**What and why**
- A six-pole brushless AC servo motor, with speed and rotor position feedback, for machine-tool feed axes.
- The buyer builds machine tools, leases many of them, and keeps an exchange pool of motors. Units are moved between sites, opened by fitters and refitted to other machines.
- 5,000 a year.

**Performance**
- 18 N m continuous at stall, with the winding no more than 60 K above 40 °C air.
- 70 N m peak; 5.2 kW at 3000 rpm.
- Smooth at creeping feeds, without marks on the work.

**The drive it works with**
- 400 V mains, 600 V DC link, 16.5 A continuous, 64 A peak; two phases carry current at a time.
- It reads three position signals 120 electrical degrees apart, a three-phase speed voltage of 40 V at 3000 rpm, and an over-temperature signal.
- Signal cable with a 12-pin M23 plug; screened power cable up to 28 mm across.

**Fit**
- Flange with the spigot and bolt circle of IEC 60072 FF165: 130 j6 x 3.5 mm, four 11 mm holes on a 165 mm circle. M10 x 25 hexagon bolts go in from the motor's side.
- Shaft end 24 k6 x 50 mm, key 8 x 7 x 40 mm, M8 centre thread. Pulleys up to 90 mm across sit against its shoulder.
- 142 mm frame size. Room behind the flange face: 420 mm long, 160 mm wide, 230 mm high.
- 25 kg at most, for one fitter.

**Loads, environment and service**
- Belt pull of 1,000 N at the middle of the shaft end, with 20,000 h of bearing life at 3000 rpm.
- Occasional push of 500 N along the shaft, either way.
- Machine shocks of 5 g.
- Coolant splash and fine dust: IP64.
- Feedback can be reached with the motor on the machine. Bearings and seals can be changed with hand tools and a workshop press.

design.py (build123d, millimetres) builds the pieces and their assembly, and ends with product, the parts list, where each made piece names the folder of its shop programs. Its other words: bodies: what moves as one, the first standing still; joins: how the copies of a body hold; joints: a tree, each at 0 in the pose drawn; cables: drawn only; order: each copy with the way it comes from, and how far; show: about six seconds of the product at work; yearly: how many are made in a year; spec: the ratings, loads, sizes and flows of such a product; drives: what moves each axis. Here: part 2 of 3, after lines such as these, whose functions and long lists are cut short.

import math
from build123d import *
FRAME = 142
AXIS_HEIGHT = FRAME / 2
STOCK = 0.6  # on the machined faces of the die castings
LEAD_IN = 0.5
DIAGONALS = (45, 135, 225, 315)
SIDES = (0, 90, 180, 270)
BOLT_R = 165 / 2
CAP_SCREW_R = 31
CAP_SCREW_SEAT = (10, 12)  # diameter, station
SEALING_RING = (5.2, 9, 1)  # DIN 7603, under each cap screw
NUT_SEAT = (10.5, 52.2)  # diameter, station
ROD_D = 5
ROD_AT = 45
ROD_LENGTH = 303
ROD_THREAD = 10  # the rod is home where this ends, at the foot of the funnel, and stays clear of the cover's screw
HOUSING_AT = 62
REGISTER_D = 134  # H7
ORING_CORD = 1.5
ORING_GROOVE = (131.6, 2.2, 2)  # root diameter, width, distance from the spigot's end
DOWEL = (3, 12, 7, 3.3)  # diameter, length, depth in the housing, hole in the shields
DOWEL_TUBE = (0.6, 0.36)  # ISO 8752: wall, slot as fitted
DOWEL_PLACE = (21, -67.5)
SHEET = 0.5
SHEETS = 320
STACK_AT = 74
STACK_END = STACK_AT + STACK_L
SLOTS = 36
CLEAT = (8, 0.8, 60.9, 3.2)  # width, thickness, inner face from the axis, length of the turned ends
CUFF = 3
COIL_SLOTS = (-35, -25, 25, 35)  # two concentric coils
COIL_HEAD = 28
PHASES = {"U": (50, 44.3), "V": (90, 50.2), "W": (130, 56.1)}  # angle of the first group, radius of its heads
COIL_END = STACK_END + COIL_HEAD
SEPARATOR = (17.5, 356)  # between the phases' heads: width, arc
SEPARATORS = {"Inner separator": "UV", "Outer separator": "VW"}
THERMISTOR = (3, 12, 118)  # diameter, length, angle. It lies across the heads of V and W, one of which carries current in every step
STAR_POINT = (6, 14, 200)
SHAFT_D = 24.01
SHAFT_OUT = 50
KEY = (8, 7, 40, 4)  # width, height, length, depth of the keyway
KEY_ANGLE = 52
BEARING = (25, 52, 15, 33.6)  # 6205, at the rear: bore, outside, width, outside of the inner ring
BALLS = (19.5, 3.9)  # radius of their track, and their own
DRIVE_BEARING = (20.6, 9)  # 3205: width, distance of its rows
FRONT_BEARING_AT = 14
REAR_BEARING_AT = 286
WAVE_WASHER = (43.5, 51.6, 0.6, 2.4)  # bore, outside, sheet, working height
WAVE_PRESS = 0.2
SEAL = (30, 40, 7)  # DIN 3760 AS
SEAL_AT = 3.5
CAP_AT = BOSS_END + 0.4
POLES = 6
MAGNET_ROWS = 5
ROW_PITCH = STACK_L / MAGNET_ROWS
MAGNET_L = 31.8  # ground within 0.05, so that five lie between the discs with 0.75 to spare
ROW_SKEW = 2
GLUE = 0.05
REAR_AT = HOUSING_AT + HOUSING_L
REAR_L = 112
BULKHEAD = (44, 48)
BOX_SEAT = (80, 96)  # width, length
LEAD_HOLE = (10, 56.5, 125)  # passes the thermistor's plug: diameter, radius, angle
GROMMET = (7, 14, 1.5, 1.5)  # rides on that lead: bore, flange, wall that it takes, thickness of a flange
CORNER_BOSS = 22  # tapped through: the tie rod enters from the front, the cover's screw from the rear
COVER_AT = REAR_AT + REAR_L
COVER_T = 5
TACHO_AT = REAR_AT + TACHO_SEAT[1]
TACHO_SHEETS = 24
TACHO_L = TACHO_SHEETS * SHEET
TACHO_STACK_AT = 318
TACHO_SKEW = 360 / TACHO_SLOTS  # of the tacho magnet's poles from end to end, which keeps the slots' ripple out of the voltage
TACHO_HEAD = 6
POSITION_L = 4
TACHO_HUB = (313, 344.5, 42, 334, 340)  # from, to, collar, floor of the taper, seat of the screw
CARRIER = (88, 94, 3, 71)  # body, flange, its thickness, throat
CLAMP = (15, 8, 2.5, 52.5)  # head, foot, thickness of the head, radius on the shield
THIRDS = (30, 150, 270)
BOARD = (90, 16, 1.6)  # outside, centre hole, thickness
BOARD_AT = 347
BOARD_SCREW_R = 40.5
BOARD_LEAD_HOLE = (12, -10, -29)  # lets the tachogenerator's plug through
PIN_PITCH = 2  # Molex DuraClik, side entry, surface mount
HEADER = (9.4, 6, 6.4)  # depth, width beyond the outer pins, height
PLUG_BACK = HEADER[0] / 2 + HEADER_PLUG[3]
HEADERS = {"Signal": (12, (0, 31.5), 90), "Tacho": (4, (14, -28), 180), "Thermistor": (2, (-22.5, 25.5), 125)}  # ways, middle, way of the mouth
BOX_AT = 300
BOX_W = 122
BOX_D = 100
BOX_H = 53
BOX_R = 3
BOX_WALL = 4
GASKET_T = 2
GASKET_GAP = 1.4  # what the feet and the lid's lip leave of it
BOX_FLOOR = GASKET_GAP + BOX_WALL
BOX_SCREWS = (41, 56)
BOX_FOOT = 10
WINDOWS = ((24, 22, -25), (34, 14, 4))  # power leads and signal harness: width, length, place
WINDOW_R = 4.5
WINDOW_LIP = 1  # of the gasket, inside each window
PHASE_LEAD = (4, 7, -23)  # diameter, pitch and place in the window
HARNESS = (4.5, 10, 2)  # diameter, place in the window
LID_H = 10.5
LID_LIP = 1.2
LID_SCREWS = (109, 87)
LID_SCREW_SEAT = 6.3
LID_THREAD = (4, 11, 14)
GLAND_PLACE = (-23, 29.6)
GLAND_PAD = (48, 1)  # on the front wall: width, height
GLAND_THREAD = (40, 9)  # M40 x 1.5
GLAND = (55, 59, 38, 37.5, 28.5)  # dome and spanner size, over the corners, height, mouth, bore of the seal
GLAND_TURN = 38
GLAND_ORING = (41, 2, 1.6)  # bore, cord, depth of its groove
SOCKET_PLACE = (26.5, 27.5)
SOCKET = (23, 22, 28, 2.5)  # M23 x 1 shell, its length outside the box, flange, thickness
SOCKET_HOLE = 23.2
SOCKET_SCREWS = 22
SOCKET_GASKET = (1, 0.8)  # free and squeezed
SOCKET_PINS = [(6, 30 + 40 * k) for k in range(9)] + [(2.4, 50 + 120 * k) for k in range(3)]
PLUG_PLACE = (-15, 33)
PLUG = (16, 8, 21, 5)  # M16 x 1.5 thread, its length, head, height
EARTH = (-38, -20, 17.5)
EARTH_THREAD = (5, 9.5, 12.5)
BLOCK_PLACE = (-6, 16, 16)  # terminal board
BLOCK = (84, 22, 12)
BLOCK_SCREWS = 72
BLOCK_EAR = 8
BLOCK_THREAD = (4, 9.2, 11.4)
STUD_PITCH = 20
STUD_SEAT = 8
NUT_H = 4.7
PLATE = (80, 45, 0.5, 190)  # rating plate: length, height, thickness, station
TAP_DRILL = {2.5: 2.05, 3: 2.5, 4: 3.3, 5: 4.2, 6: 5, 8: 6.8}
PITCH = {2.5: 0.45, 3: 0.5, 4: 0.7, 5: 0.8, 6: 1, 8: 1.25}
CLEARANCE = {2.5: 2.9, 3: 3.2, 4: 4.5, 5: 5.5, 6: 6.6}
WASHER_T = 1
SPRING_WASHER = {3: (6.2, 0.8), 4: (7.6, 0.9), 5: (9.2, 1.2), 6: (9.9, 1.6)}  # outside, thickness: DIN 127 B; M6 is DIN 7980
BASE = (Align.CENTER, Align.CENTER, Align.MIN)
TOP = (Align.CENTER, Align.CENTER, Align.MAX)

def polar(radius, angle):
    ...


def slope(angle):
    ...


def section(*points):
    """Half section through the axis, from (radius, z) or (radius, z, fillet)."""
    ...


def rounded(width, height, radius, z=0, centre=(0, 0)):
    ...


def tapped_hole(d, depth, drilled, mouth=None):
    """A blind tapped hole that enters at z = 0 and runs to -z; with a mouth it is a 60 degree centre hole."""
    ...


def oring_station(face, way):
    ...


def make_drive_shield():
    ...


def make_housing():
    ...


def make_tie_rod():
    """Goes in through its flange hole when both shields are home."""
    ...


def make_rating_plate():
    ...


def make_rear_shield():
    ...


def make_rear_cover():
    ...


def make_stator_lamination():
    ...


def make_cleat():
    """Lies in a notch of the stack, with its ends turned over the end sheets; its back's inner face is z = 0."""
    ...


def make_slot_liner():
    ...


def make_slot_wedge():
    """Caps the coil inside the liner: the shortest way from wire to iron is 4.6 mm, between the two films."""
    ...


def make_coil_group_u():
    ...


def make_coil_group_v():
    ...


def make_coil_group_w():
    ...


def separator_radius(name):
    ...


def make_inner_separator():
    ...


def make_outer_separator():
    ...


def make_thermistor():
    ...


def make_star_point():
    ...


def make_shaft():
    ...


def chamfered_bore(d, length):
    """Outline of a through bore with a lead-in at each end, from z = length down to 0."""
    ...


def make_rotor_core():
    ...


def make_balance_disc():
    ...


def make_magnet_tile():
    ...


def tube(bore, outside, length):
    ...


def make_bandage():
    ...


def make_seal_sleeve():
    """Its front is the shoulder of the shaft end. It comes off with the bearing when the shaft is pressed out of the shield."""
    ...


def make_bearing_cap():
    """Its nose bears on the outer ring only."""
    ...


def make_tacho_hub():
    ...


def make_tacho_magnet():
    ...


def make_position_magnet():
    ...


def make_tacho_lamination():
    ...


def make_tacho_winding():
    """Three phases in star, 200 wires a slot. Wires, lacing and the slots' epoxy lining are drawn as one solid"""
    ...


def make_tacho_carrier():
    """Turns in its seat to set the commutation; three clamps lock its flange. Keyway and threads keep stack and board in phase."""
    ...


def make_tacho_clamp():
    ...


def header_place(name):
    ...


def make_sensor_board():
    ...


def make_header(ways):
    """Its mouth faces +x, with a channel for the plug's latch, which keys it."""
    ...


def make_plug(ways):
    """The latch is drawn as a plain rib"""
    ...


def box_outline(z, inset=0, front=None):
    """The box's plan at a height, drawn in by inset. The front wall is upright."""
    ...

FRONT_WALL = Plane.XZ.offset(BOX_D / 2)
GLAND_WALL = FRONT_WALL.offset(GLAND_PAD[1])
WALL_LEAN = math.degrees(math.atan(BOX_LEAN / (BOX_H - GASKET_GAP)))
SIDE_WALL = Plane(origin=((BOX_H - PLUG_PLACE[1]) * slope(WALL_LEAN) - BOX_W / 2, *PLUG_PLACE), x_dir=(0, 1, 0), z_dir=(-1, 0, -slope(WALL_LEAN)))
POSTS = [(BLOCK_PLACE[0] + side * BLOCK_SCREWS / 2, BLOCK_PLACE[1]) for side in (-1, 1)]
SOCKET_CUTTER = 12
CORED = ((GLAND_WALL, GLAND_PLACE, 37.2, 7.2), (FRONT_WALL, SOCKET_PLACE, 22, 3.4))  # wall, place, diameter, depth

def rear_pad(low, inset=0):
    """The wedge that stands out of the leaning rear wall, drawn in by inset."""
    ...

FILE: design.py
def terminal_box_casting():
    rim = BOX_H + STOCK
    with BuildPart() as room:
        loft([box_outline(BOX_FLOOR, BOX_WALL, BOX_WALL + 1.4), box_outline(rim, BOX_WALL, BOX_WALL + 0.3)])
        add(rear_pad(BOX_FLOOR, BOX_WALL))
        fillet(room.faces().sort_by(Axis.Z)[0].edges(), 1)
        with Locations((0, 0, rim)), GridLocations(*LID_SCREWS, 2, 2):
            Cone(5.1, 4.2, rim, align=TOP, mode=Mode.SUBTRACT)
        # pads for the threads of gland and plug
        for width, length, z, centre in ((46, 14, rim, (GLAND_PLACE[0], -BOX_D / 2)), (14, 24, BOX_H - 8, (0.8 - BOX_W / 2, PLUG_PLACE[0]))):
            shift = (z * slope(WALL_LEAN) - 1) * (width < length)
            loft([rounded(width + 2.4, length + 2.4, 3, 0, (centre[0] + shift, centre[1])), rounded(width, length, 2, z, centre)], mode=Mode.SUBTRACT)
        for x, y, z, r in (*[(*post, BLOCK_PLACE[2], 4.5) for post in POSTS], (*EARTH, 5)):
            with Locations((x, y, z)):
                Cone(r + 0.6, r, z, align=TOP, mode=Mode.SUBTRACT)
        fillet([edge for foot in room.faces().sort_by(Axis.Z)[0].inner_wires() for edge in foot.edges()], 1)
    with BuildPart() as casting:
        loft([box_outline(GASKET_GAP), box_outline(rim)])
        add(rear_pad(GASKET_GAP))
        with BuildSketch(FRONT_WALL):
            with Locations((GLAND_PLACE[0], GASKET_GAP)):
                Rectangle(GLAND_PAD[0], rim - GASKET_GAP, align=(Align.CENTER, Align.MIN))
        extrude(amount=GLAND_PAD[1])
        add(room.part, mode=Mode.SUBTRACT)
        # four feet carry the earth to the shield and set the gasket's squeeze
        with GridLocations(*BOX_SCREWS, 2, 2):
            Cone(BOX_FOOT / 2 - 0.1, BOX_FOOT / 2, GASKET_GAP, align=BASE)
        for width, length, place in WINDOWS:
            loft([rounded(width, length, WINDOW_R, GASKET_GAP, (0, place)), rounded(width + 0.6, length + 0.6, WINDOW_R + 0.3, BOX_FLOOR, (0, place))], mode=Mode.SUBTRACT)
        # cored leads for the tap drills
        lid_screws = [(*tuple(place.position)[:2], rim) for place in corners(*LID_SCREWS)]
        for places, d in ((lid_screws + [(*post, BLOCK_PLACE[2]) for post in POSTS], TAP_DRILL[4]), ([EARTH], TAP_DRILL[5])):
            with Locations(*places):
                Cone(d / 2 - 0.4, d / 2 - 0.15, 2.6 * d, align=TOP, mode=Mode.SUBTRACT)
        # a slide cores gland and socket to a thin skin
        for wall, place, d, depth in CORED:
            with Locations(wall), Locations(place):
                Cone(d / 2 - 0.3, d / 2, depth, align=TOP, mode=Mode.SUBTRACT)
    return casting.part


def make_terminal_box():
    with BuildPart() as box:
        add(terminal_box_casting())
        split(bisect_by=Plane.XY.offset(BOX_H), keep=Keep.BOTTOM)
        # seat of the socket's flange, inside the front wall
        with BuildSketch(Plane.XY.offset(SOCKET_PLACE[1] - SOCKET[2] / 2 - 1)):
            with Locations((SOCKET_PLACE[0], BOX_WALL + (SOCKET_CUTTER - BOX_D) / 2)):
                SlotCenterToCenter(SOCKET[2], SOCKET_CUTTER)
        extrude(amount=BOX_H, mode=Mode.SUBTRACT)
        with Locations(GLAND_WALL), Locations(GLAND_PLACE):
            Cylinder(GLAND_THREAD[0] / 2, 13, align=TOP, mode=Mode.SUBTRACT)
        with Locations(FRONT_WALL):
            with Locations(SOCKET_PLACE):
                Cylinder(SOCKET_HOLE / 2, 8, align=TOP, mode=Mode.SUBTRACT)
                with GridLocations(SOCKET_SCREWS, SOCKET_SCREWS, 2, 2):
                    Cylinder(CLEARANCE[2.5] / 2, 8, align=TOP, mode=Mode.SUBTRACT)
        with Locations(SIDE_WALL):
            Cylinder(PLUG[0] / 2, 11, align=TOP, mode=Mode.SUBTRACT)
        with GridLocations(*BOX_SCREWS, 2, 2):
            Cylinder(CLEARANCE[5] / 2, BOX_FLOOR, align=BASE, mode=Mode.SUBTRACT)
        with Locations((0, 0, BOX_H)), GridLocations(*LID_SCREWS, 2, 2):
            add(tapped_hole(*LID_THREAD), mode=Mode.SUBTRACT)
        with Locations(*[(*post, BLOCK_PLACE[2]) for post in POSTS]):
            add(tapped_hole(*BLOCK_THREAD), mode=Mode.SUBTRACT)
        with Locations(EARTH):
            add(tapped_hole(*EARTH_THREAD), mode=Mode.SUBTRACT)
    return box.part


def lid_outline(z, inset):
    return rounded(BOX_W - 2 * inset, BOX_D - 2 * inset, max(BOX_R - inset, 1.5), z)


def make_box_lid():
    """Its lip closes on the box's rim and hides the gasket."""
    ceiling = LID_H - 2.5
    with BuildPart() as room:
        loft([lid_outline(GASKET_GAP, BOX_WALL + 0.4), lid_outline(ceiling, BOX_WALL + 0.9)])
        fillet(room.faces().sort_by(Axis.Z)[-1].edges(), 1)
        with GridLocations(*LID_SCREWS, 2, 2):
            Cone(5.8, 6.4, LID_H, align=BASE, mode=Mode.SUBTRACT)
        loft([lid_outline(0, LID_LIP), lid_outline(GASKET_GAP, LID_LIP + 0.1)])
    with BuildPart() as counterbore:
        revolve(section((0, 0), (4.6, 0, 0.5), (4.8, LID_H - LID_SCREW_SEAT), (0, LID_H - LID_SCREW_SEAT)), Axis.Z)
    with BuildPart() as lid:
        loft([lid_outline(0, 0), lid_outline(LID_H, 0.5)])
        fillet(lid.faces().sort_by(Axis.Z)[-1].edges(), 1)
        add(room.part, mode=Mode.SUBTRACT)
        with GridLocations(*LID_SCREWS, 2, 2):
            Cone(CLEARANCE[4] / 2 + 0.3, CLEARANCE[4] / 2, LID_SCREW_SEAT, align=BASE, mode=Mode.SUBTRACT)
            with Locations((0, 0, LID_SCREW_SEAT)):
                add(counterbore.part, mode=Mode.SUBTRACT)
    return lid.part


def make_lid_gasket():
    with BuildPart() as gasket:
        with BuildSketch():
            add(lid_outline(0, LID_LIP + 0.3))
            with BuildSketch(mode=Mode.SUBTRACT) as opening:
                Rectangle(BOX_W - 2 * (LID_LIP + 3.5), BOX_D - 2 * (LID_LIP + 3.5))
                with GridLocations(*LID_SCREWS, 2, 2):
                    Circle(5.5, mode=Mode.SUBTRACT)
                fillet(opening.vertices(), 1)
            with GridLocations(*LID_SCREWS, 2, 2):
                Circle(CLEARANCE[4] / 2, mode=Mode.SUBTRACT)
        extrude(amount=GASKET_T)
    return gasket.part


def make_box_gasket():
    """Its openings pass the crimped lugs and the signal plug; their lips keep the leads off the metal."""
    with BuildPart() as gasket:
        with BuildSketch():
            RectangleRounded(BOX_SEAT[0] - 2, BOX_SEAT[0] + 2, 8)
            for width, length, place in WINDOWS:
                with Locations((0, place)):
                    RectangleRounded(width - 2 * WINDOW_LIP, length - 2 * WINDOW_LIP, WINDOW_R - WINDOW_LIP, mode=Mode.SUBTRACT)
            with GridLocations(*BOX_SCREWS, 2, 2):
                Circle(BOX_FOOT / 2 + 0.4, mode=Mode.SUBTRACT)
        extrude(amount=GASKET_T)
    return gasket.part


def make_terminal_board():
    """Three hexagon bolts sit in pockets underneath, with barriers between them."""
    length, width, height = BLOCK
    with BuildPart() as board:
        loft([rounded(length, width, 5), rounded(length - 0.4, width - 0.4, 4.8, BLOCK_EAR)])
        loft([rounded(3 * STUD_PITCH + 2, width - 0.4, 2, BLOCK_EAR), rounded(3 * STUD_PITCH + 1.6, width - 0.8, 1.8, height)])
        barrier = loft([rounded(3, width - 2, 1.2, height), rounded(2.2, width - 2.8, 0.8, height + 10)], mode=Mode.PRIVATE)
        with GridLocations(STUD_PITCH, 0, 2, 1):
            add(barrier)
        with BuildSketch():
            with GridLocations(STUD_PITCH, 0, 3, 1):
                RegularPolygon(4.25, 6, major_radius=False)
        extrude(amount=STUD_SEAT, taper=1, mode=Mode.SUBTRACT)
        with GridLocations(STUD_PITCH, 0, 3, 1):
            Cone(2.9, 2.6, height, align=BASE, mode=Mode.SUBTRACT)
        with GridLocations(BLOCK_SCREWS, 0, 2, 1):
            Cone(CLEARANCE[4] / 2 + 0.2, CLEARANCE[4] / 2, BLOCK_EAR, align=BASE, mode=Mode.SUBTRACT)
    return board.part


# ---------------------------------------------------------------- bought parts

def hexagon(flats, height, corners=None):
    """A hexagon on z = 0 with turned corners."""
    r = (corners or 1.16 * flats) / 2
    edge = (r - flats / 2) * slope(30)
    with BuildPart() as prism:
        with BuildSketch():
            RegularPolygon(flats / 2, 6, major_radius=False)
        extrude(amount=height)
        revolve(section((0, 0), (flats / 2 - 0.1, 0), (r, edge), (r, height - edge), (flats / 2 - 0.1, height), (0, height)), Axis.Z, mode=Mode.INTERSECT)
    return prism.part


def shank(d, length):
    return section((0, 0), (0, -length), (0.38 * d, -length), (d / 2, 0.12 * d - length), (d / 2, 0))


def make_cap_screw(d, length):
    head, key = {2.5: (4.5, 2), 4: (7, 3), 5: (8.5, 4), 6: (10, 5)}[d]
    with BuildPart() as screw:
        revolve(section((0, 0), (head / 2, 0), (head / 2, 0.9 * d), (head / 2 - 0.08 * d, d), (0, d)), Axis.Z)
        revolve(shank(d, length), Axis.Z)
        with BuildSketch(Plane.XY.offset(d)):
            RegularPolygon(key / 2, 6, major_radius=False)
        extrude(amount=-0.55 * d, mode=Mode.SUBTRACT)
    return screw.part


def make_pan_screw(d, length):
    head, height = {3: (5.6, 2.4), 4: (8, 3.1), 5: (9.5, 3.7)}[d]
    with BuildPart() as screw:
        revolve(section((0, 0), (head / 2, 0), (head / 2, height, 0.55 * height), (0, height)), Axis.Z)
        revolve(shank(d, length), Axis.Z)
        with Locations((0, 0, height)), PolarLocations(0, 2, angular_range=180):
            Box(d, 0.2 * d, 0.55 * height, align=TOP, mode=Mode.SUBTRACT)
    return screw.part


def make_stud():
    with BuildPart() as bolt:
        add(hexagon(8, 3.5))
        revolve(shank(5, 20), Axis.Z)
    return bolt.part


def make_nut():
    with BuildPart() as nut:
        add(hexagon(8, NUT_H))
        Cylinder(2.5, NUT_H, align=BASE, mode=Mode.SUBTRACT)
    return nut.part


def make_washer():
    return tube(5.3, 10, WASHER_T)


def make_sealing_ring():
    return tube(*SEALING_RING)


def make_spring_washer(d):
    """Drawn pressed flat."""
    outside, t = SPRING_WASHER[d]
    with BuildPart() as washer:
        add(tube(d + 0.1, outside, t))
        with Locations(Location((outside / 2, 0, t / 2), (30, 0, 0))):
            Box(outside - d + 0.4, 0.3, 5, mode=Mode.SUBTRACT)
    return washer.part


def make_dowel():
    """A spring pin, with its slot in the line of the torque."""
    (d, length, *_), (wall, slot) = DOWEL, DOWEL_TUBE
    with BuildPart() as dowel:
        Cylinder(d / 2, length, align=BASE)
        chamfer(dowel.edges().filter_by(GeomType.CIRCLE), wall / 2)
        Cylinder(d / 2 - wall, length, align=BASE, mode=Mode.SUBTRACT)
        Box(d, slot, length, align=(Align.MIN, Align.CENTER, Align.MIN), mode=Mode.SUBTRACT)
    return dowel.part


def make_grommet():
    bore, flange, wall, t = GROMMET
    r, neck = flange / 2, LEAD_HOLE[0] / 2
    with BuildPart() as grommet:
        revolve(section((bore / 2, -t, 0.4), (r, -t, 0.7), (r, 0), (neck, 0), (neck, wall), (r, wall), (r, wall + t, 0.7), (bore / 2, wall + t, 0.4)), Axis.Z)
    return grommet.part


def make_key():
    with BuildPart() as key:
        with BuildSketch():
            SlotOverall(KEY[2], KEY[0])
        extrude(amount=KEY[1])
        chamfer(key.faces().sort_by(Axis.Z)[0].edges() + key.faces().sort_by(Axis.Z)[-1].edges(), 0.3)
    return key.part


def make_bearing_inner(width=BEARING[2], spread=0):
    bore, _, _, ring = BEARING
    with BuildPart() as inner:
        revolve(section((ring / 2, 0), (ring / 2, width), *chamfered_bore(bore, width)), Axis.Z)
        with Locations(*ball_rows(width, spread)):
            Torus(BALLS[0], BALLS[1] + 0.02, mode=Mode.SUBTRACT)
    return inner.part


def make_bearing_outer(width=BEARING[2], spread=0):
    """The outer ring; balls, cage and both seals are drawn in one with it"""
    _, outside, _, ring = BEARING
    r, land, gap = outside / 2, outside / 2 - 4.3, ring / 2 + 0.1
    with BuildPart() as outer:
        revolve(section((gap, 0.3), (land, 0.3), (land, 0), (r - LEAD_IN, 0), (r, LEAD_IN), (r, width - LEAD_IN), (r - LEAD_IN, width), (land, width), (land, width - 0.3), (gap, width - 0.3)), Axis.Z)
        with Locations(*ball_rows(width, spread)):
            Torus(*BALLS)
    return outer.part


def ball_rows(width, spread):
    return [(0, 0, z) for z in sorted({(width - spread) / 2, (width + spread) / 2})]


def make_wave_washer():
    """Free height 3.9, 67 N/mm: 100 N at its working height. It is drawn a little into what it presses on."""
    bore, outside, sheet, height = WAVE_WASHER
    wave = (height + WAVE_PRESS - sheet) / 2
    rims = [Edge.make_spline([(*polar(d / 2, a), wave + wave * math.cos(math.radians(3 * a))) for a in range(0, 360, 10)], periodic=True) for d in (bore, outside)]
    with BuildPart() as washer:
        extrude(Face.make_surface_from_curves(*rims), amount=sheet, dir=(0, 0, 1))
    return washer.part


def make_shaft_seal():
    """Its back is z = 0, with the dust lip. The sprung lip faces the machine; the room between the two is packed with grease."""
    r, outside, w = SEAL[0] / 2, SEAL[1] / 2, SEAL[2]
    case = [(outside - 0.5, 0), (outside, 0.7), (outside, w - 0.7), (outside - 0.4, w), (outside - 1.3, w), (outside - 1.4, 2)]
    lip = [(r + 2.1, 2), (r + 1.8, 3), (r + 2.8, 4.2), (r + 2.8, 5.2), (r + 2.1, 6.6), (r + 1.6, 6.6), (r, 5), (r + 1.4, 2), (r + 1.4, 1.4), (r, 0.7), (r, 0.3), (r + 1.5, 0.1), (r + 1.5, 0)]
    with BuildPart() as seal:
        revolve(section(*case, *lip), Axis.Z)
    return seal.part


def make_oring():
    with BuildPart() as ring:
        Torus((ORING_GROOVE[0] + REGISTER_D) / 4, ORING_CORD / 2)
    return ring.part


def make_gland_oring():
    with BuildPart() as ring:
        Torus((GLAND_ORING[0] + GLAND_ORING[1]) / 2, GLAND_ORING[1] / 2)
    return ring.part


GLAND_NECK, GLAND_SEAL, GLAND_HEX = 48, 42, 8


def make_gland_body():
    (d, thread), (dome, corners, height, _, bore) = GLAND_THREAD, GLAND
    with BuildPart() as body:
        add(hexagon(dome - 2, GLAND_HEX, corners))
        revolve(section((0, -thread), (d / 2 - 0.7, -thread), (d / 2, 0.7 - thread), (d / 2, 1), (GLAND_NECK / 2, 1), (GLAND_NECK / 2, height - 14), (0, height - 14)), Axis.Z)
        revolve(section((0, -thread), (bore / 2 + 2.5, -thread), (bore / 2 + 2.5, GLAND_HEX), (GLAND_SEAL / 2, GLAND_HEX), (GLAND_SEAL / 2, height), (0, height)), Axis.Z, mode=Mode.SUBTRACT)
        add(tube(d, d + 2.8 * GLAND_ORING[1], GLAND_ORING[2]), mode=Mode.SUBTRACT)
    return body.part


def make_gland_nut():
    dome, corners, height, mouth, _ = GLAND
    low = GLAND_HEX + 3
    with BuildPart() as nut:
        with Locations((0, 0, low)):
            add(hexagon(dome + 0.2, 9, corners - 1))
        revolve(section((0, low), (dome / 2, low), (dome / 2, height, 8), (0, height)), Axis.Z)
        revolve(section((0, low), (GLAND_NECK / 2, low), (GLAND_NECK / 2, height - 12), (GLAND_SEAL / 2, height - 9), (mouth / 2, height - 2), (mouth / 2, height), (0, height)), Axis.Z, mode=Mode.SUBTRACT)
    return nut.part


def make_gland_seal():
    _, _, height, mouth, bore = GLAND
    with BuildPart() as seal:
        revolve(section((bore / 2, GLAND_HEX), (GLAND_SEAL / 2, GLAND_HEX), (GLAND_SEAL / 2, height - 9), (mouth / 2, height - 2), (bore / 2 + 0.6, height - 2), (bore / 2, height - 3)), Axis.Z)
    return seal.part


SOCKET_BORE, INSERT_FACE, SOCKET_BACK = 19.5, 11, -12
SOCKET_SEAT = BOX_WALL + SOCKET_GASKET[1]


def make_socket_shell():
    """M23 x 1 flange socket, fitted from inside; z = 0 is the box's outer face."""
    d, length, flange, t = SOCKET
    with BuildPart() as shell:
        extrude(rounded(flange, flange, 3, -SOCKET_SEAT - t), t)
        revolve(section((0, SOCKET_BACK + 2), (d / 2 - 0.5, SOCKET_BACK + 2), (d / 2 - 0.5, -SOCKET_SEAT - 1), (d / 2, -SOCKET_SEAT - 1), (d / 2, length - 0.6), (d / 2 - 0.6, length), (0, length)), Axis.Z)
        revolve(section((0, SOCKET_BACK), (SOCKET_BORE / 2, SOCKET_BACK), (SOCKET_BORE / 2, length - 0.6), (SOCKET_BORE / 2 + 0.5, length), (0, length)), Axis.Z, mode=Mode.SUBTRACT)
        with Locations(Rot(0, 0, 225) * Pos(SOCKET_BORE / 2, 0, INSERT_FACE)):
            Box(1.8, 1.8, length - INSERT_FACE - 2, align=BASE)
        with GridLocations(SOCKET_SCREWS, SOCKET_SCREWS, 2, 2):
            Cylinder(1.25, SOCKET_SEAT + t, align=TOP, mode=Mode.SUBTRACT)
    return shell.part


def make_socket_gasket():
    with BuildPart() as gasket:
        with BuildSketch():
            RectangleRounded(SOCKET[2], SOCKET[2], 3)
            Circle(SOCKET[0] / 2, mode=Mode.SUBTRACT)
            with GridLocations(SOCKET_SCREWS, SOCKET_SCREWS, 2, 2):
                Circle(1.25, mode=Mode.SUBTRACT)
        extrude(amount=SOCKET_GASKET[0])
    return gasket.part


def make_socket_insert():
    with BuildPart() as insert:
        with Locations((0, 0, SOCKET_BACK)):
            Cylinder(SOCKET_BORE / 2, INSERT_FACE - SOCKET_BACK, align=BASE)
        with Locations(*[(*polar(*pin), INSERT_FACE) for pin in SOCKET_PINS]):
            Cylinder(0.5, 8, align=TOP, mode=Mode.SUBTRACT)
    return insert.part


def make_socket_pin():
    with BuildPart() as pin:
        revolve(section((0, -8), (0.5, -8), (0.5, 7, 0.4), (0, 7)), Axis.Z)
    return pin.part


def make_side_plug():
    d, thread, head, height = PLUG
    with BuildPart() as plug:
        revolve(section((0, -thread), (d / 2 - 0.7, -thread), (d / 2, 0.7 - thread), (d / 2, 0), (head / 2, 0), (head / 2, height, 1.5), (0, height)), Axis.Z)
        with Locations((0, 0, height)):
            Box(2, 13, 2.5, align=TOP, mode=Mode.SUBTRACT)
    return plug.part


LUG_BARREL, LUG_SLEEVE = 5.6, (8.3, 13.5, 6.7)  # the sleeve: from the stud, length, diameter


def make_lug():
    with BuildPart() as lug:
        with BuildSketch():
            Circle(4.75)
            Rectangle(LUG_SLEEVE[0] - 0.2, 0.85 * LUG_BARREL, align=(Align.MIN, Align.CENTER))
            Circle(2.65, mode=Mode.SUBTRACT)
        extrude(amount=1)
        with Locations(Pos(LUG_SLEEVE[0] - 0.8, 0, LUG_BARREL / 2) * Rot(0, 90, 0)):
            add(tube(LUG_BARREL - 2, LUG_BARREL, 6.2))
    return lug.part


def make_lug_sleeve():
    with BuildPart() as sleeve:
        with Locations(Pos(LUG_SLEEVE[0], 0, LUG_BARREL / 2) * Rot(0, 90, 0)):
            add(tube(LUG_BARREL + 0.06, LUG_SLEEVE[2], LUG_SLEEVE[1]))
    return sleeve.part


# ---------------------------------------------------------------- places

MOTOR = Location(Plane(origin=(0, 0, AXIS_HEIGHT), x_dir=(-1, 0, 0), z_dir=(0, 1, 0)))
BOX = Pos(0, BOX_AT, FRAME)
GLAND_ON = BOX * Location(GLAND_WALL) * Pos(*GLAND_PLACE) * Rot(0, 0, GLAND_TURN)
SOCKET_ON = BOX * Location(FRONT_WALL) * Pos(*SOCKET_PLACE)
OVER = Rot(180, 0, 0)
STUDS = [BOX * Pos(BLOCK_PLACE[0] + k * STUD_PITCH, BLOCK_PLACE[1], BLOCK_PLACE[2] + BLOCK[2]) for k in (-1, 0, 1)]
LUGS = [stud * Pos(0, 0, NUT_H) * Rot(0, 0, -90) for stud in STUDS]
SLOT_ANGLES = [360 / SLOTS * (k + 0.5) for k in range(SLOTS)]
GROUP_ANGLES = (0, 120, 240)
SEPARATOR_STATIONS = (STACK_AT - COIL_HEAD, COIL_END - SEPARATOR[0])


def at(station, angle=0, radius=0):
    """A place in the motor: along the axis, turned about it, and out from it."""
    return MOTOR * Rot(0, 0, angle) * Pos(radius, 0, station)


def corners(width, length):
    return [Pos(x * width / 2, y * length / 2) for x in (-1, 1) for y in (-1, 1)]


def locked(seat, d):
    """The place of a screw or nut on the spring washer that lies on a seat."""
    return seat * Pos(0, 0, SPRING_WASHER[d][1])


THERMISTOR_ON = at(COIL_END, THERMISTOR[2], separator_radius("Outer separator")) * Rot(0, 0, -90)
COVER_SEATS = [at(COVER_AT + COVER_T, a, BOLT_R) for a in DIAGONALS]
BOX_SEATS = [BOX * Pos(0, 0, BOX_FLOOR) * place for place in corners(*BOX_SCREWS)]
STUD_SEATS = [lug * Pos(0, 0, 1 + WASHER_T) for lug in LUGS]
EARTH_SEAT = BOX * Pos(EARTH) * Pos(0, 0, WASHER_T)
CLAMP_SEATS = [at(TACHO_AT + CARRIER[2] + CLAMP[2], a, CLAMP[3]) for a in THIRDS]
POST_SEATS = [BOX * Pos(*post, BLOCK_PLACE[2] + BLOCK_EAR) for post in POSTS]
LID_SEATS = [BOX * Pos(0, 0, BOX_H + LID_SCREW_SEAT) * place for place in corners(*LID_SCREWS)]
BOARD_SEATS = [at(BOARD_AT + BOARD[2], a, BOARD_SCREW_R) for a in THIRDS]


if __name__ == "__main__":
    stator_lamination, tacho_lamination = make_stator_lamination(), make_tacho_lamination()
    cleat, slot_liner, slot_wedge = make_cleat(), make_slot_liner(), make_slot_wedge()
    coil_u, coil_v, coil_w = make_coil_group_u(), make_coil_group_v(), make_coil_group_w()
    magnet_tile, balance_disc, tacho_clamp = make_magnet_tile(), make_balance_disc(), make_tacho_clamp()
    oring = make_oring()
    tie_rod, nut, washer, sealing_ring, dowel, stud = make_tie_rod(), make_nut(), make_washer(), make_sealing_ring(), make_dowel(), make_stud()
    spring_washer_m3, spring_washer_m4, spring_washer_m5 = make_spring_washer(3), make_spring_washer(4), make_spring_washer(5)
    inner_separator, outer_separator = make_inner_separator(), make_outer_separator()
    cap_screw, m5_screw, clamp_screw, socket_screw = make_cap_screw(5, 35), make_cap_screw(5, 14), make_cap_screw(4, 12), make_cap_screw(2.5, 8)
    m4_screw, board_screw, socket_pin, lug, lug_sleeve = make_pan_screw(4, 16), make_pan_screw(3, 8), make_socket_pin(), make_lug(), make_lug_sleeve()
    assembly = Compound(children=[
        at(0) * make_drive_shield(),  # Drive shield-1
        at(HOUSING_AT) * make_housing(),  # Housing-1
        at(REAR_AT) * make_rear_shield(),  # Rear shield-1
        at(COVER_AT) * make_rear_cover(),  # Rear cover-1
        *[at(ROD_AT, a, BOLT_R) * tie_rod for a in DIAGONALS],  # Tie rod
        *[at(NUT_SEAT[1] - WASHER_T, a, BOLT_R) * washer for a in DIAGONALS],  # Tie rod washer
        *[at(NUT_SEAT[1] - WASHER_T - NUT_H, a, BOLT_R) * Rot(0, 0, -a) * nut for a in DIAGONALS],  # Tie rod nut
        *[at(station) * Pos(*DOWEL_PLACE) * dowel for station in (HOUSING_AT + DOWEL[2] - DOWEL[1], REAR_AT - DOWEL[2])],  # Dowel
        *[locked(seat, 5) * m5_screw for seat in COVER_SEATS],  # Cover screw
        at(REAR_AT + BULKHEAD[0], LEAD_HOLE[2], LEAD_HOLE[1]) * make_grommet(),  # Grommet-1
        *[at(oring_station(*joint)) * oring for joint in ((HOUSING_AT, -1), (REAR_AT, 1), (COVER_AT, -1))],  # O-ring
        Location(Plane((FRAME / 2, PLATE[3], AXIS_HEIGHT), (0, 1, 0), (1, 0, 0))) * make_rating_plate(),  # Rating plate-1
        *[at(STACK_AT + k * SHEET) * stator_lamination for k in range(SHEETS)],  # Stator lamination
        *[at(STACK_AT, a, CLEAT[2]) * Rot(0, -90, 0) * cleat for a in SIDES],  # Cleat
        *[at(STACK_AT - CUFF, a) * slot_liner for a in SLOT_ANGLES],  # Slot liner
        *[at(STACK_AT - CUFF, a) * slot_wedge for a in SLOT_ANGLES],  # Slot wedge
        *[at(STACK_AT, PHASES["U"][0] + a) * coil_u for a in GROUP_ANGLES],  # Coil group U
        *[at(STACK_AT, PHASES["V"][0] + a) * coil_v for a in GROUP_ANGLES],  # Coil group V
        *[at(STACK_AT, PHASES["W"][0] + a) * coil_w for a in GROUP_ANGLES],  # Coil group W
        *[at(station, PHASES["U"][0] + 60) * inner_separator for station in SEPARATOR_STATIONS],  # Inner separator
        *[at(station, PHASES["V"][0] + 60) * outer_separator for station in SEPARATOR_STATIONS],  # Outer separator
        THERMISTOR_ON * make_thermistor(),  # Thermistor-1
        at(COIL_END, STAR_POINT[2], PHASES["V"][1]) * make_star_point(),  # Star point-1
        at(0, KEY_ANGLE) * make_shaft(),  # Shaft-1
        at(-SHAFT_OUT / 2, KEY_ANGLE, SHAFT_D / 2 - KEY[3]) * Rot(0, 90, 0) * make_key(),  # Key-1
        at(STACK_AT, KEY_ANGLE) * make_rotor_core(),  # Rotor core-1
        at(STACK_AT) * OVER * balance_disc,  # Balance disc-1
        at(STACK_END) * balance_disc,  # Balance disc-2

        *[at(STACK_AT + (row + 0.5) * ROW_PITCH - MAGNET_L / 2, KEY_ANGLE + (row - MAGNET_ROWS // 2) * ROW_SKEW + pole * 360 / POLES) * magnet_tile for row in range(MAGNET_ROWS) for pole in range(POLES)],  # Magnet tile
        at(STACK_AT + GLUE) * make_bandage(),  # Bandage-1
        at(0) * make_seal_sleeve(),  # Seal sleeve-1
        at(SEAL_AT + SEAL[2]) * OVER * make_shaft_seal(),  # Shaft seal-1
        at(FRONT_BEARING_AT) * make_bearing_inner(*DRIVE_BEARING),  # Drive bearing inner ring-1
        at(FRONT_BEARING_AT) * make_bearing_outer(*DRIVE_BEARING),  # Drive bearing outer ring-1
        at(REAR_BEARING_AT) * make_bearing_inner(),  # Bearing inner ring-1
        at(REAR_BEARING_AT) * make_bearing_outer(),  # Bearing outer ring-1
        at(CAP_AT) * make_bearing_cap(),  # Bearing cap-1
        *[at(CAP_SCREW_SEAT[1], a, CAP_SCREW_R) * OVER * sealing_ring for a in SIDES],  # Sealing ring
        *[at(CAP_SCREW_SEAT[1] - SEALING_RING[2], a, CAP_SCREW_R) * OVER * cap_screw for a in SIDES],  # Cap screw
        at(REAR_BEARING_AT + BEARING[2] - WAVE_PRESS / 2) * make_wave_washer(),  # Wave washer-1
        at(TACHO_HUB[0]) * make_tacho_hub(),  # Tacho hub-1
        at(TACHO_STACK_AT) * make_tacho_magnet(),  # Tacho magnet-1
        at(TACHO_HUB[1] - POSITION_L) * make_position_magnet(),  # Position magnet-1
        at(TACHO_HUB[4]) * make_spring_washer(6),  # Spring washer M6-1
        locked(at(TACHO_HUB[4]), 6) * make_cap_screw(6, 20),  # Hub screw-1
        at(TACHO_AT) * make_tacho_carrier(),  # Tacho carrier-1
        *[at(TACHO_STACK_AT + k * SHEET) * tacho_lamination for k in range(TACHO_SHEETS)],  # Tacho lamination
        at(TACHO_STACK_AT) * make_tacho_winding(),  # Tacho winding-1
        *[at(TACHO_AT, a, CLAMP[3]) * tacho_clamp for a in THIRDS],  # Tacho clamp
        *[locked(seat, 4) * clamp_screw for seat in CLAMP_SEATS],  # Clamp screw
        at(BOARD_AT) * make_sensor_board(),  # Sensor board-1
        *[locked(seat, 3) * board_screw for seat in BOARD_SEATS],  # Board screw
        at(BOARD_AT) * header_place("Signal") * make_header(HEADERS["Signal"][0]),  # Signal header-1
        at(BOARD_AT) * header_place("Signal") * make_plug(HEADERS["Signal"][0]),  # Signal plug-1
        at(BOARD_AT) * header_place("Tacho") * make_header(HEADERS["Tacho"][0]),  # Tacho header-1
        at(BOARD_AT) * header_place("Tacho") * make_plug(HEADERS["Tacho"][0]),  # Tacho plug-1
        at(BOARD_AT) * header_place("Thermistor") * make_header(HEADERS["Thermistor"][0]),  # Thermistor header-1
        at(BOARD_AT) * header_place("Thermistor") * make_plug(HEADERS["Thermistor"][0]),  # Thermistor plug-1
        BOX * Pos(0, 0, (GASKET_GAP - GASKET_T) / 2) * make_box_gasket(),  # Box gasket-1
        BOX * make_terminal_box(),  # Terminal box-1
        *[locked(seat, 5) * m5_screw for seat in BOX_SEATS],  # Box screw
        BOX * Pos(0, 0, BOX_H + (GASKET_GAP - GASKET_T) / 2) * make_lid_gasket(),  # Lid gasket-1
        BOX * Pos(0, 0, BOX_H) * make_box_lid(),  # Box lid-1
        *[locked(seat, 4) * m4_screw for seat in LID_SEATS],  # Lid screw
        GLAND_ON * make_gland_body(),  # Gland body-1
        GLAND_ON * make_gland_nut(),  # Gland nut-1
        GLAND_ON * make_gland_seal(),  # Gland seal-1
        GLAND_ON * Pos(0, 0, GLAND_ORING[2] / 2) * make_gland_oring(),  # Gland O-ring-1
        SOCKET_ON * Pos(0, 0, -BOX_WALL - sum(SOCKET_GASKET) / 2) * make_socket_gasket(),  # Socket gasket-1
        SOCKET_ON * make_socket_shell(),  # Socket shell-1
        SOCKET_ON * make_socket_insert(),  # Socket insert-1
        *[SOCKET_ON * Pos(*polar(*pin), INSERT_FACE) * socket_pin for pin in SOCKET_PINS],  # Socket pin
        *[SOCKET_ON * place * socket_screw for place in corners(SOCKET_SCREWS, SOCKET_SCREWS)],  # Socket screw
        BOX * Location(SIDE_WALL) * make_side_plug(),  # Side plug-1
        BOX * Pos(BLOCK_PLACE) * make_terminal_board(),  # Terminal board-1
        *[locked(seat, 4) * m4_screw for seat in POST_SEATS],  # Terminal board screw
        *[place * Pos(0, 0, STUD_SEAT - BLOCK[2]) * OVER * stud for place in STUDS],  # Stud
        *[place * nut for place in (*STUDS, *[locked(seat, 5) for seat in STUD_SEATS])],  # Stud nut
        *[place * lug for place in LUGS],  # Lug
        *[place * lug_sleeve for place in LUGS],  # Lug sleeve
        *[place * washer for place in (*[stud * Pos(0, 0, NUT_H + 1) for stud in STUDS], BOX * Pos(EARTH))],  # Washer
        *[seat * spring_washer_m3 for seat in BOARD_SEATS],  # Spring washer M3
        *[seat * spring_washer_m4 for seat in (*CLAMP_SEATS, *POST_SEATS, *LID_SEATS)],  # Spring washer M4
        *[seat * spring_washer_m5 for seat in (*COVER_SEATS, *BOX_SEATS, *STUD_SEATS, EARTH_SEAT)],  # Spring washer M5
        locked(EARTH_SEAT, 5) * make_pan_screw(5, 10),  # Earth screw-1
    ])

# ---------------------------------------------------------------- product


def spot(place, x=0, y=0, z=0):
    return [round(v, 2) for v in (place * Pos(x, y, z)).position]


def heading(place, x=0, y=0, z=0):
    return [round(v, 3) for v in (place * Pos(Vector(x, y, z).normalized())).position - place.position]


def via(place, point, way):
    """A point that a lead passes, with its direction there."""
    return ["frame", spot(place, *point), heading(place, *way)]


def lead(d, finish, *through):
    return {"d": d, "finish": finish, "through": list(through)}


def over_heads(radius, start, end, last=None):
    """A sleeved link that is laced along the rear coil heads."""
    way, steps = math.copysign(1, end - start), math.ceil(abs(end - start) / 30)
    angles = [start + (end - start) * k / steps for k in range(steps + 1)]
    radii = [radius + ((last or radius) - radius) * k / steps for k in range(steps + 1)]
    return lead(2.5, "yellow plastic", *[via(at(COIL_END + 1.3, a, r), (0, 0, 0), (0, way, 0)) for a, r in zip(angles, radii)])


def phase_lead(k, phase, colour):
    """From the coil head it turns up through window and gasket, and over to its lug."""
    d, pitch, y = PHASE_LEAD
    head, x = at(COIL_END, 90 + 9 * (k - 1), PHASES[phase][1]), pitch * (k - 1)
    upright = min(spot(BOX.inverse() * head)[2] + BOX_AT + y - COIL_END, 0)
    mouth = [via(LUGS[k], (LUG_SLEEVE[0] + along, 0, LUG_BARREL / 2), (-1, 0, 0)) for along in (LUG_SLEEVE[1], 4)]
    return lead(d, colour, via(head, (0, 0, 0), (0, 0, 1)), *[via(BOX, (x, y, z), (0, 0, 1)) for z in (upright, BOX_FLOOR)], *mouth)


def harness():
    """Round the board's edge, forward under the box, and up through window and gasket to the socket. Its twelve cores are drawn as one sleeve"""
    (d, x, y), bend = HARNESS, 14
    clear, level = HEADERS["Signal"][1][1] + PLUG_BACK + 5, BOARD_AT + BOARD[2] + HEADER[2] / 2
    return lead(d, "grey plastic", plug_end("Signal", 1), via(at(level, 90, clear), (0, 0, 0), (1, 0, 0)), via(at(level - bend, 90, clear + bend), (0, 0, 0), (0, 0, -1)),
                via(BOX, (x / 2, y + bend, -bend), (0.4, -1, 0)), via(BOX, (x, y, 0), (0.1, 0, 1)), via(BOX, (21, y - 11, 21), (0.4, -1, 0.8)), via(SOCKET_ON, (0, 0, SOCKET_BACK), (0, 0, 1)))


def plug_end(name, way, pin=0):
    return via(at(BOARD_AT) * header_place(name), (PLUG_BACK, pin * PIN_PITCH, HEADER[2] / 2), (way, 0, 0))


def tacho_wire(pin, colour):
    x, y = BOARD_LEAD_HOLE[1], BOARD_LEAD_HOLE[2] - 1.1 * pin
    return lead(1, colour, via(at(TACHO_STACK_AT + TACHO_L + TACHO_HEAD), (x, y, 0), (0, 0, 1)), via(at(BOARD_AT + BOARD[2]), (x, y, 0), (0, 0, 1)),
                via(at(BOARD_AT), (x + 6, y - 0.3 * pin, 7), (1, 0, -0.1)), plug_end("Tacho", -1, pin))


def thermistor_wire(pin):
    _, radius, angle = LEAD_HOLE
    stations = (at(COIL_END + 0.8 * THERMISTOR[0], THERMISTOR[2], PHASES["W"][1]), at(REAR_AT + BULKHEAD[0] - 4, angle, radius), at(BOARD_AT - 8, angle, radius))
    return lead(1.2, "blue plastic", *[via(place, (0, pin * PIN_PITCH, 0), (0, 0, 1)) for place in stations], plug_end("Thermistor", -1, pin))


def copies(name, count, first=1):
    return [f"{name}-{k}" for k in range(first, first + count)]


def made(material, finish, **more):
    return {"material": material, "finish": finish, **more}


def bought(name, material, finish, grams, **more):
    return {"bought": name, "material": material, "finish": finish, "grams": grams, **more}


def thread(male, d, start, end, pitch=None):
    return {"male": male, "d": d, "pitch": pitch or PITCH[d], "from": list(start), "to": list(end)}


def put(names, way=None, travel=None):
    names = [names] if isinstance(names, str) else names
    return {"put": names, "from": way, "travel": travel} if way else {"put": names}


def wound(name):
    return {"put": [name], "in_place": "wound"}


def coils(phase):
    return [wound(name) for name in copies(f"Coil group {phase}", len(GROUP_ANGLES))]


PAINT = "#34383f paint"
FRONT, REAR, UP, DOWN = [0, -1, 0], [0, 1, 0], [0, 0, 1], [0, 0, -1]
GLAND_NAME = "enlarged brass cable gland with O-ring, M40 x 1.5 thread on a size M50 body, spanner 55, for screened cable to 28 mm, IP68"
SOCKET_NAME = "circular flange socket M23, 12 pins, rear mount with its seal, 150 V, 7 A"
LUG_NAME = "high-temperature crimp ring terminal M5, 4-6 mm2, PVDF sleeve, 150 C"
DRIVE_BEARING_NAME = "double-row angular contact ball bearing 3205-2RS, 25 x 52 x 20.6, C 21.6 kN"
COIL_WIRE = "enamelled copper winding wire 3 x 0.9 mm, class F, two coils of 12 turns"
SHEET_NAMES, TACHO_SHEET_NAMES = copies("Stator lamination", SHEETS), copies("Tacho lamination", TACHO_SHEETS)
TILES = copies("Magnet tile", POLES * MAGNET_ROWS)
FILM = "aramid paper on both faces of polyester film, NMN, IEC 60626, class F, 155 C"
SPONGE = "closed-cell silicone sponge, 200 C"

MADE = {
    "Drive shield": made("aluminium A356", "#9b9a9a cast aluminium", inside="#5d5d61 cast aluminium"),
    "Housing": made("aluminium 6063-T6", PAINT),
    "Rear shield": made("aluminium A380", PAINT, threads=[thread(False, ROD_D, (*polar(BOLT_R, a), REAR_L - CORNER_BOSS), (*polar(BOLT_R, a), REAR_L)) for a in DIAGONALS]),
    "Rear cover": made("aluminium A380", PAINT),
    "Tie rod": made("bolt steel 23MnB4", "zinc steel", threads=[thread(True, ROD_D, (0, 0, 0), (0, 0, ROD_THREAD)), thread(True, ROD_D, (0, 0, ROD_LENGTH), (0, 0, ROD_LENGTH - ROD_THREAD))]),
    "Rating plate": made("aluminium 1050-H14", "aluminium"),
    "Stator lamination": made("electrical steel M400-50A", "grey steel"),
    "Cleat": made("steel DC01", "steel"),
    **{name: made("PET", "#ece6d2 plastic", grade=FILM, flexible=True) for name in ("Slot liner", "Slot wedge", *SEPARATORS)},
    "Shaft": made("steel C45", "bright steel"),
    "Rotor core": made("steel C45", "steel"),
    "Balance disc": made("free-cutting steel 11SMnPb30", "steel"),
    "Seal sleeve": made("bearing steel 100Cr6", "bright steel"),
    "Bearing cap": made("free-cutting steel 11SMnPb30", "zinc steel"),
    "Tacho hub": made("free-cutting steel 11SMnPb30", "steel"),
    "Tacho lamination": made("electrical steel M400-50A", "grey steel"),
    "Tacho carrier": made("aluminium 6061-T6", "aluminium"),
    "Tacho clamp": made("free-cutting steel 11SMnPb30", "zinc steel"),
    "Sensor board": made("FR4", "green"),
    "Terminal box": made("aluminium A380", PAINT),
    "Box lid": made("aluminium A380", PAINT),
    "Box gasket": made("foam", "black rubber", grade=SPONGE),
    "Lid gasket": made("foam", "black rubber", grade=SPONGE),
    "Terminal board": made("bakelite", "#4a2a1c plastic"),
}

product = {
    "name": "Brushless AC servo motor, 142 mm flange, 18 N m, 3000 rpm",
    "yearly": 5000,
    "pieces": {
        **{name: {"folder": name.lower().replace(" ", "_"), **piece} for name, piece in MADE.items()},
        **{f"Coil group {phase}": bought(COIL_WIRE, "copper", "copper", 215) for phase in PHASES},  # the wire is bought, the maker winds it
        "Thermistor": bought("PTC thermistor 155 C, DIN 44081, sleeved", "ceramic", "blue plastic", 0.5),
        "Star point": bought("insulated parallel crimp connector, 6 mm2", "copper", "yellow plastic", 2),
        "Magnet tile": bought(f"samarium-cobalt arc magnet R39 x R35.55 x {MAGNET_L}, 54 degrees, ground within 0.05, Sm2Co17 grade 22, Br 0.93 to 0.97 T", "samarium-cobalt", "grey steel", 32.3),
        "Bandage": bought("glass fibre banding tape, epoxy impregnated", "glass fibre and epoxy", "#d8c9a0 plastic", 33),
        "Key": bought("parallel key DIN6885 A 8 x 7 x 40, steel C45", "steel C45", "bright steel", 16.8),
        "Bearing inner ring": {"bought": "BEARING 6205"},
        "Bearing outer ring": {"bought": "BEARING 6205"},
        "Drive bearing inner ring": bought(DRIVE_BEARING_NAME, "bearing steel 100Cr6", "bright steel", 55),
        "Drive bearing outer ring": bought(DRIVE_BEARING_NAME, "bearing steel 100Cr6", "bright steel", 125),
        "Wave washer": bought("wave spring washer for bearing 6205, 51.6 x 43.5 x 0.6, 100 N", "spring steel", "bright steel", 2.9, flexible=True),
        "Shaft seal": bought("rotary shaft seal 30 x 40 x 7, type AS, FKM, greased between its lips", "rubber FKM", "black rubber", 8),
        "O-ring": {"bought": "ORING 131x1.5"},
        "Tacho magnet": bought(f"bonded ring magnet 44 x 36 x 12, bore with a flat, six poles outside, skewed {TACHO_SKEW:g} degrees, a north pole on the flat at mid-length, "
                               "calibrated to Br 0.54 T within 3%", "samarium-cobalt", "dark grey plastic", 36),
        "Position magnet": bought("bonded ring magnet 44 x 36 x 4, bore with a flat, six poles on its face, a north pole on the flat", "ferrite", "dark grey plastic", 8),
        "Tacho winding": bought("enamelled copper winding wire 0.28 mm, class F, three phases of 600 turns in star", "copper", "copper", 100),
        **{f"{name} header": bought(f"Molex DuraClik header 502352, {ways} ways, 125 V, 3 A, 125 C", "PA9T", "white plastic", round(0.3 + 0.12 * ways, 1)) for name, (ways, _, _) in HEADERS.items()},
        **{f"{name} plug": bought(f"Molex DuraClik ISL keyed plug 560123 with latch and crimp contacts, {ways} ways, 125 V, 3 A, 125 C", "PBT", "white plastic", round(0.2 + 0.12 * ways, 1))
           for name, (ways, _, _) in HEADERS.items()},
        "Gland body": bought(GLAND_NAME, "brass", "nickel-plated", 150, threads=[thread(True, GLAND_THREAD[0], (0, 0, 0), (0, 0, -GLAND_THREAD[1]), 1.5)]),
        "Gland nut": bought(GLAND_NAME, "brass", "nickel-plated", 120),
        "Gland seal": bought(GLAND_NAME, "rubber", "black rubber", 20),
        "Gland O-ring": bought(GLAND_NAME, "rubber NBR", "black rubber", 0.5),
        "Socket gasket": bought(SOCKET_NAME, "rubber NBR", "black rubber", 0.4),
        "Socket shell": bought(SOCKET_NAME, "brass", "nickel-plated", 36,
                               threads=[thread(False, 2.5, (*tuple(place.position)[:2], -SOCKET_SEAT), (*tuple(place.position)[:2], -SOCKET_SEAT - SOCKET[3])) for place in corners(SOCKET_SCREWS, SOCKET_SCREWS)]),
        "Socket insert": bought(SOCKET_NAME, "PBT", "black plastic", 8),
        "Socket pin": bought(SOCKET_NAME, "brass", "silver", 0.1),
        "Side plug": bought("blanking plug M16 x 1.5 with sealing lip, IP68", "PA6", "dark grey plastic", 3.5, threads=[thread(True, PLUG[0], (0, 0, 0), (0, 0, -PLUG[1]), 1.5)]),
        "Lug": bought(LUG_NAME, "copper, tinned", "tin", 1.4),
        "Lug sleeve": bought(LUG_NAME, "PVDF", "yellow plastic", 0.2),
        "Cap screw": {"bought": "ISO4762 M5x35", "finish": "#9c9160 zinc steel"},
        "Sealing ring": bought("flat sealing ring DIN 7603 5 x 9 x 1, aluminium, for M5", "aluminium", "aluminium", 0.1),
        "Dowel": bought("slotted spring pin ISO 8752 3 x 12, heavy duty, 6.32 kN", "spring steel", "oiled spring steel", 0.4, flexible=True),
        "Grommet": bought("silicone grommet for a 10 mm hole, 10 x 7, 1.5 mm panel", "silicone", "black rubber", 0.6),
        "Tie rod washer": {"bought": "ISO7089 M5"},
        "Tie rod nut": {"bought": "ISO4032 M5"},
        "Cover screw": {"bought": "ISO4762 M5x14"},
        "Box screw": {"bought": "ISO4762 M5x14"},
        "Hub screw": {"bought": "ISO4762 M6x20"},
        "Clamp screw": {"bought": "ISO4762 M4x12"},
        "Board screw": {"bought": "ISO7045 M3x8"},
        "Socket screw": {"bought": "ISO4762 M2.5x8", "finish": "blackened steel"},
        "Lid screw": {"bought": "ISO7045 M4x16"},
        "Terminal board screw": {"bought": "ISO7045 M4x16"},
        "Earth screw": {"bought": "ISO7045 M5x10"},
        "Stud": {"bought": "ISO4017 M5x20", "material": "brass", "finish": "brass"},
        "Stud nut": {"bought": "ISO4032 M5", "material": "brass", "finish": "brass"},
        "Washer": {"bought": "ISO7089 M5"},
        **{f"Spring washer M{d}": bought(f"spring lock washer M{d}, {'DIN 7980, square section' if d == 6 else 'DIN 127 B'}, {d}.1 x {outside} x {t}", "spring steel", "zinc steel",
                                         round(0.0062 * t * (outside**2 - d**2), 2)) for d, (outside, t) in SPRING_WASHER.items()},
    },
    "bodies": {
        "frame": ["Housing-1"],
        "rotor": ["Shaft-1", "Key-1", "Rotor core-1", *copies("Balance disc", 2), *TILES, "Bandage-1", "Seal sleeve-1", "Drive bearing inner ring-1", "Bearing inner ring-1",
                  "Tacho hub-1", "Tacho magnet-1", "Position magnet-1", "Spring washer M6-1", "Hub screw-1"],
    },
    # cap screws, socket screws and tie rods go in with a compound that locks and seals their threads, and is not among the joins
    "joins": [
        # each stack is shrunk as one piece into its seat, which is heated to 170 C
        *[[sheet, "Housing-1", "press"] for sheet in SHEET_NAMES],
        *[[sheet, "Tacho carrier-1", "press"] for sheet in TACHO_SHEET_NAMES],
        # the glue in both stators is the impregnating resin, which wets all their sheets, films and wires, not only the pairs named
        *[[a, b, "glue"] for sheets in (SHEET_NAMES, TACHO_SHEET_NAMES) for a, b in zip(sheets, sheets[1:])],
        *[[name, SHEET_NAMES[0], "glue"] for name in (*copies("Cleat", 4), *copies("Slot liner", SLOTS))],
        *[[copy, "Coil group V-1", "glue"] for name in SEPARATORS for copy in copies(name, 2)],
        *[[f"Coil group {phase}-{k + 1}", f"{lining}-{SLOT_ANGLES.index((first + turn + side) % 360) + 1}", "glue"]
          for phase, (first, _) in PHASES.items() for k, turn in enumerate(GROUP_ANGLES) for side in COIL_SLOTS for lining in ("Slot liner", "Slot wedge")],
        ["Thermistor-1", "Coil group V-1", "glue"], ["Thermistor-1", "Coil group W-1", "glue"], ["Star point-1", "Coil group V-2", "glue"],
        # core and discs are shrunk on hot
        *[[name, "Shaft-1", "press"] for name in ("Key-1", "Rotor core-1", *copies("Balance disc", 2), "Seal sleeve-1", "Drive bearing inner ring-1", "Bearing inner ring-1")],
        *[[tile, "Rotor core-1", "glue"] for tile in TILES],
        *[["Bandage-1", tile, "glue"] for tile in TILES],
        ["Shaft seal-1", "Drive shield-1", "press"], *[[name, "Housing-1", "press"] for name in copies("Dowel", 2)],
        ["Tacho magnet-1", "Tacho hub-1", "glue"], ["Position magnet-1", "Tacho hub-1", "glue"],
        ["Tacho winding-1", TACHO_SHEET_NAMES[0], "glue"],
        *[[f"{name} header-1", "Sensor board-1", "solder"] for name in HEADERS],
        # the plugs hold by their latches, which a finger frees
        *[[f"{name} plug-1", f"{name} header-1", "press"] for name in HEADERS],
        ["Rating plate-1", "Housing-1", "glue"],
    ],
    "joints": [{"name": "rotor", "type": "hinge", "on": "frame", "moves": "rotor", "at": spot(MOTOR), "axis": REAR}],
    # 72 turns a phase in 0.65 T give 1.14 N m/A: 18 N m at 16 A, 70 N m at 64 A, and 357 V between phases at 3000 rpm.
    # Rated is the stall torque at a rise of 60 K; at full speed it falls to 16.5 N m
    "drives": [{"joint": "rotor", "by": ["Coil group U-1", "Magnet tile-1"], "rated": 18, "peak": 70, "speed": 18000, "brake": False}],
    # Power: from the inverter in the cabinet (600 V DC link, 16.5 A, 64 A peak) through the gland to the studs U, V, W and the earth screw;
    #   from the studs by three 4 mm2 leads to the phases, whose groups lie in series and meet in the star point. The inverter's pulse block stops the motor.
    #   All leads are insulated with silicone or PTFE. Fuses, current limit and the thermal relay for a stalled axis are the cabinet's.
    #   Earth reaches shields, housing and lid through joint faces that are masked for painting.
    # Sensors: 15 V, 50 mA from the inverter by the socket and the twelve-core harness to the sensor board and its three Hall latches.
    #   The same harness takes back the three position signals, the tachogenerator's three phases and star (40 V), and the thermistor.
    "cables": [
        *[phase_lead(k, phase, colour) for k, (phase, colour) in enumerate(zip(PHASES, ("red plastic", "black plastic", "blue plastic")))],
        *[over_heads(radius, first - turn - 35, first - turn - 85) for first, radius in PHASES.values() for turn in GROUP_ANGLES[:2]],
        *[over_heads(radius, first + 90, STAR_POINT[2] + math.copysign(6, first + 90 - STAR_POINT[2]), PHASES["V"][1] + (radius - PHASES["V"][1]) / 5) for first, radius in PHASES.values()],
        *[thermistor_wire(pin) for pin in (-0.5, 0.5)],
        *[tacho_wire(k - 1.5, f"{colour} plastic") for k, colour in enumerate(("brown", "green", "yellow", "white"))],
        harness(),
    ],
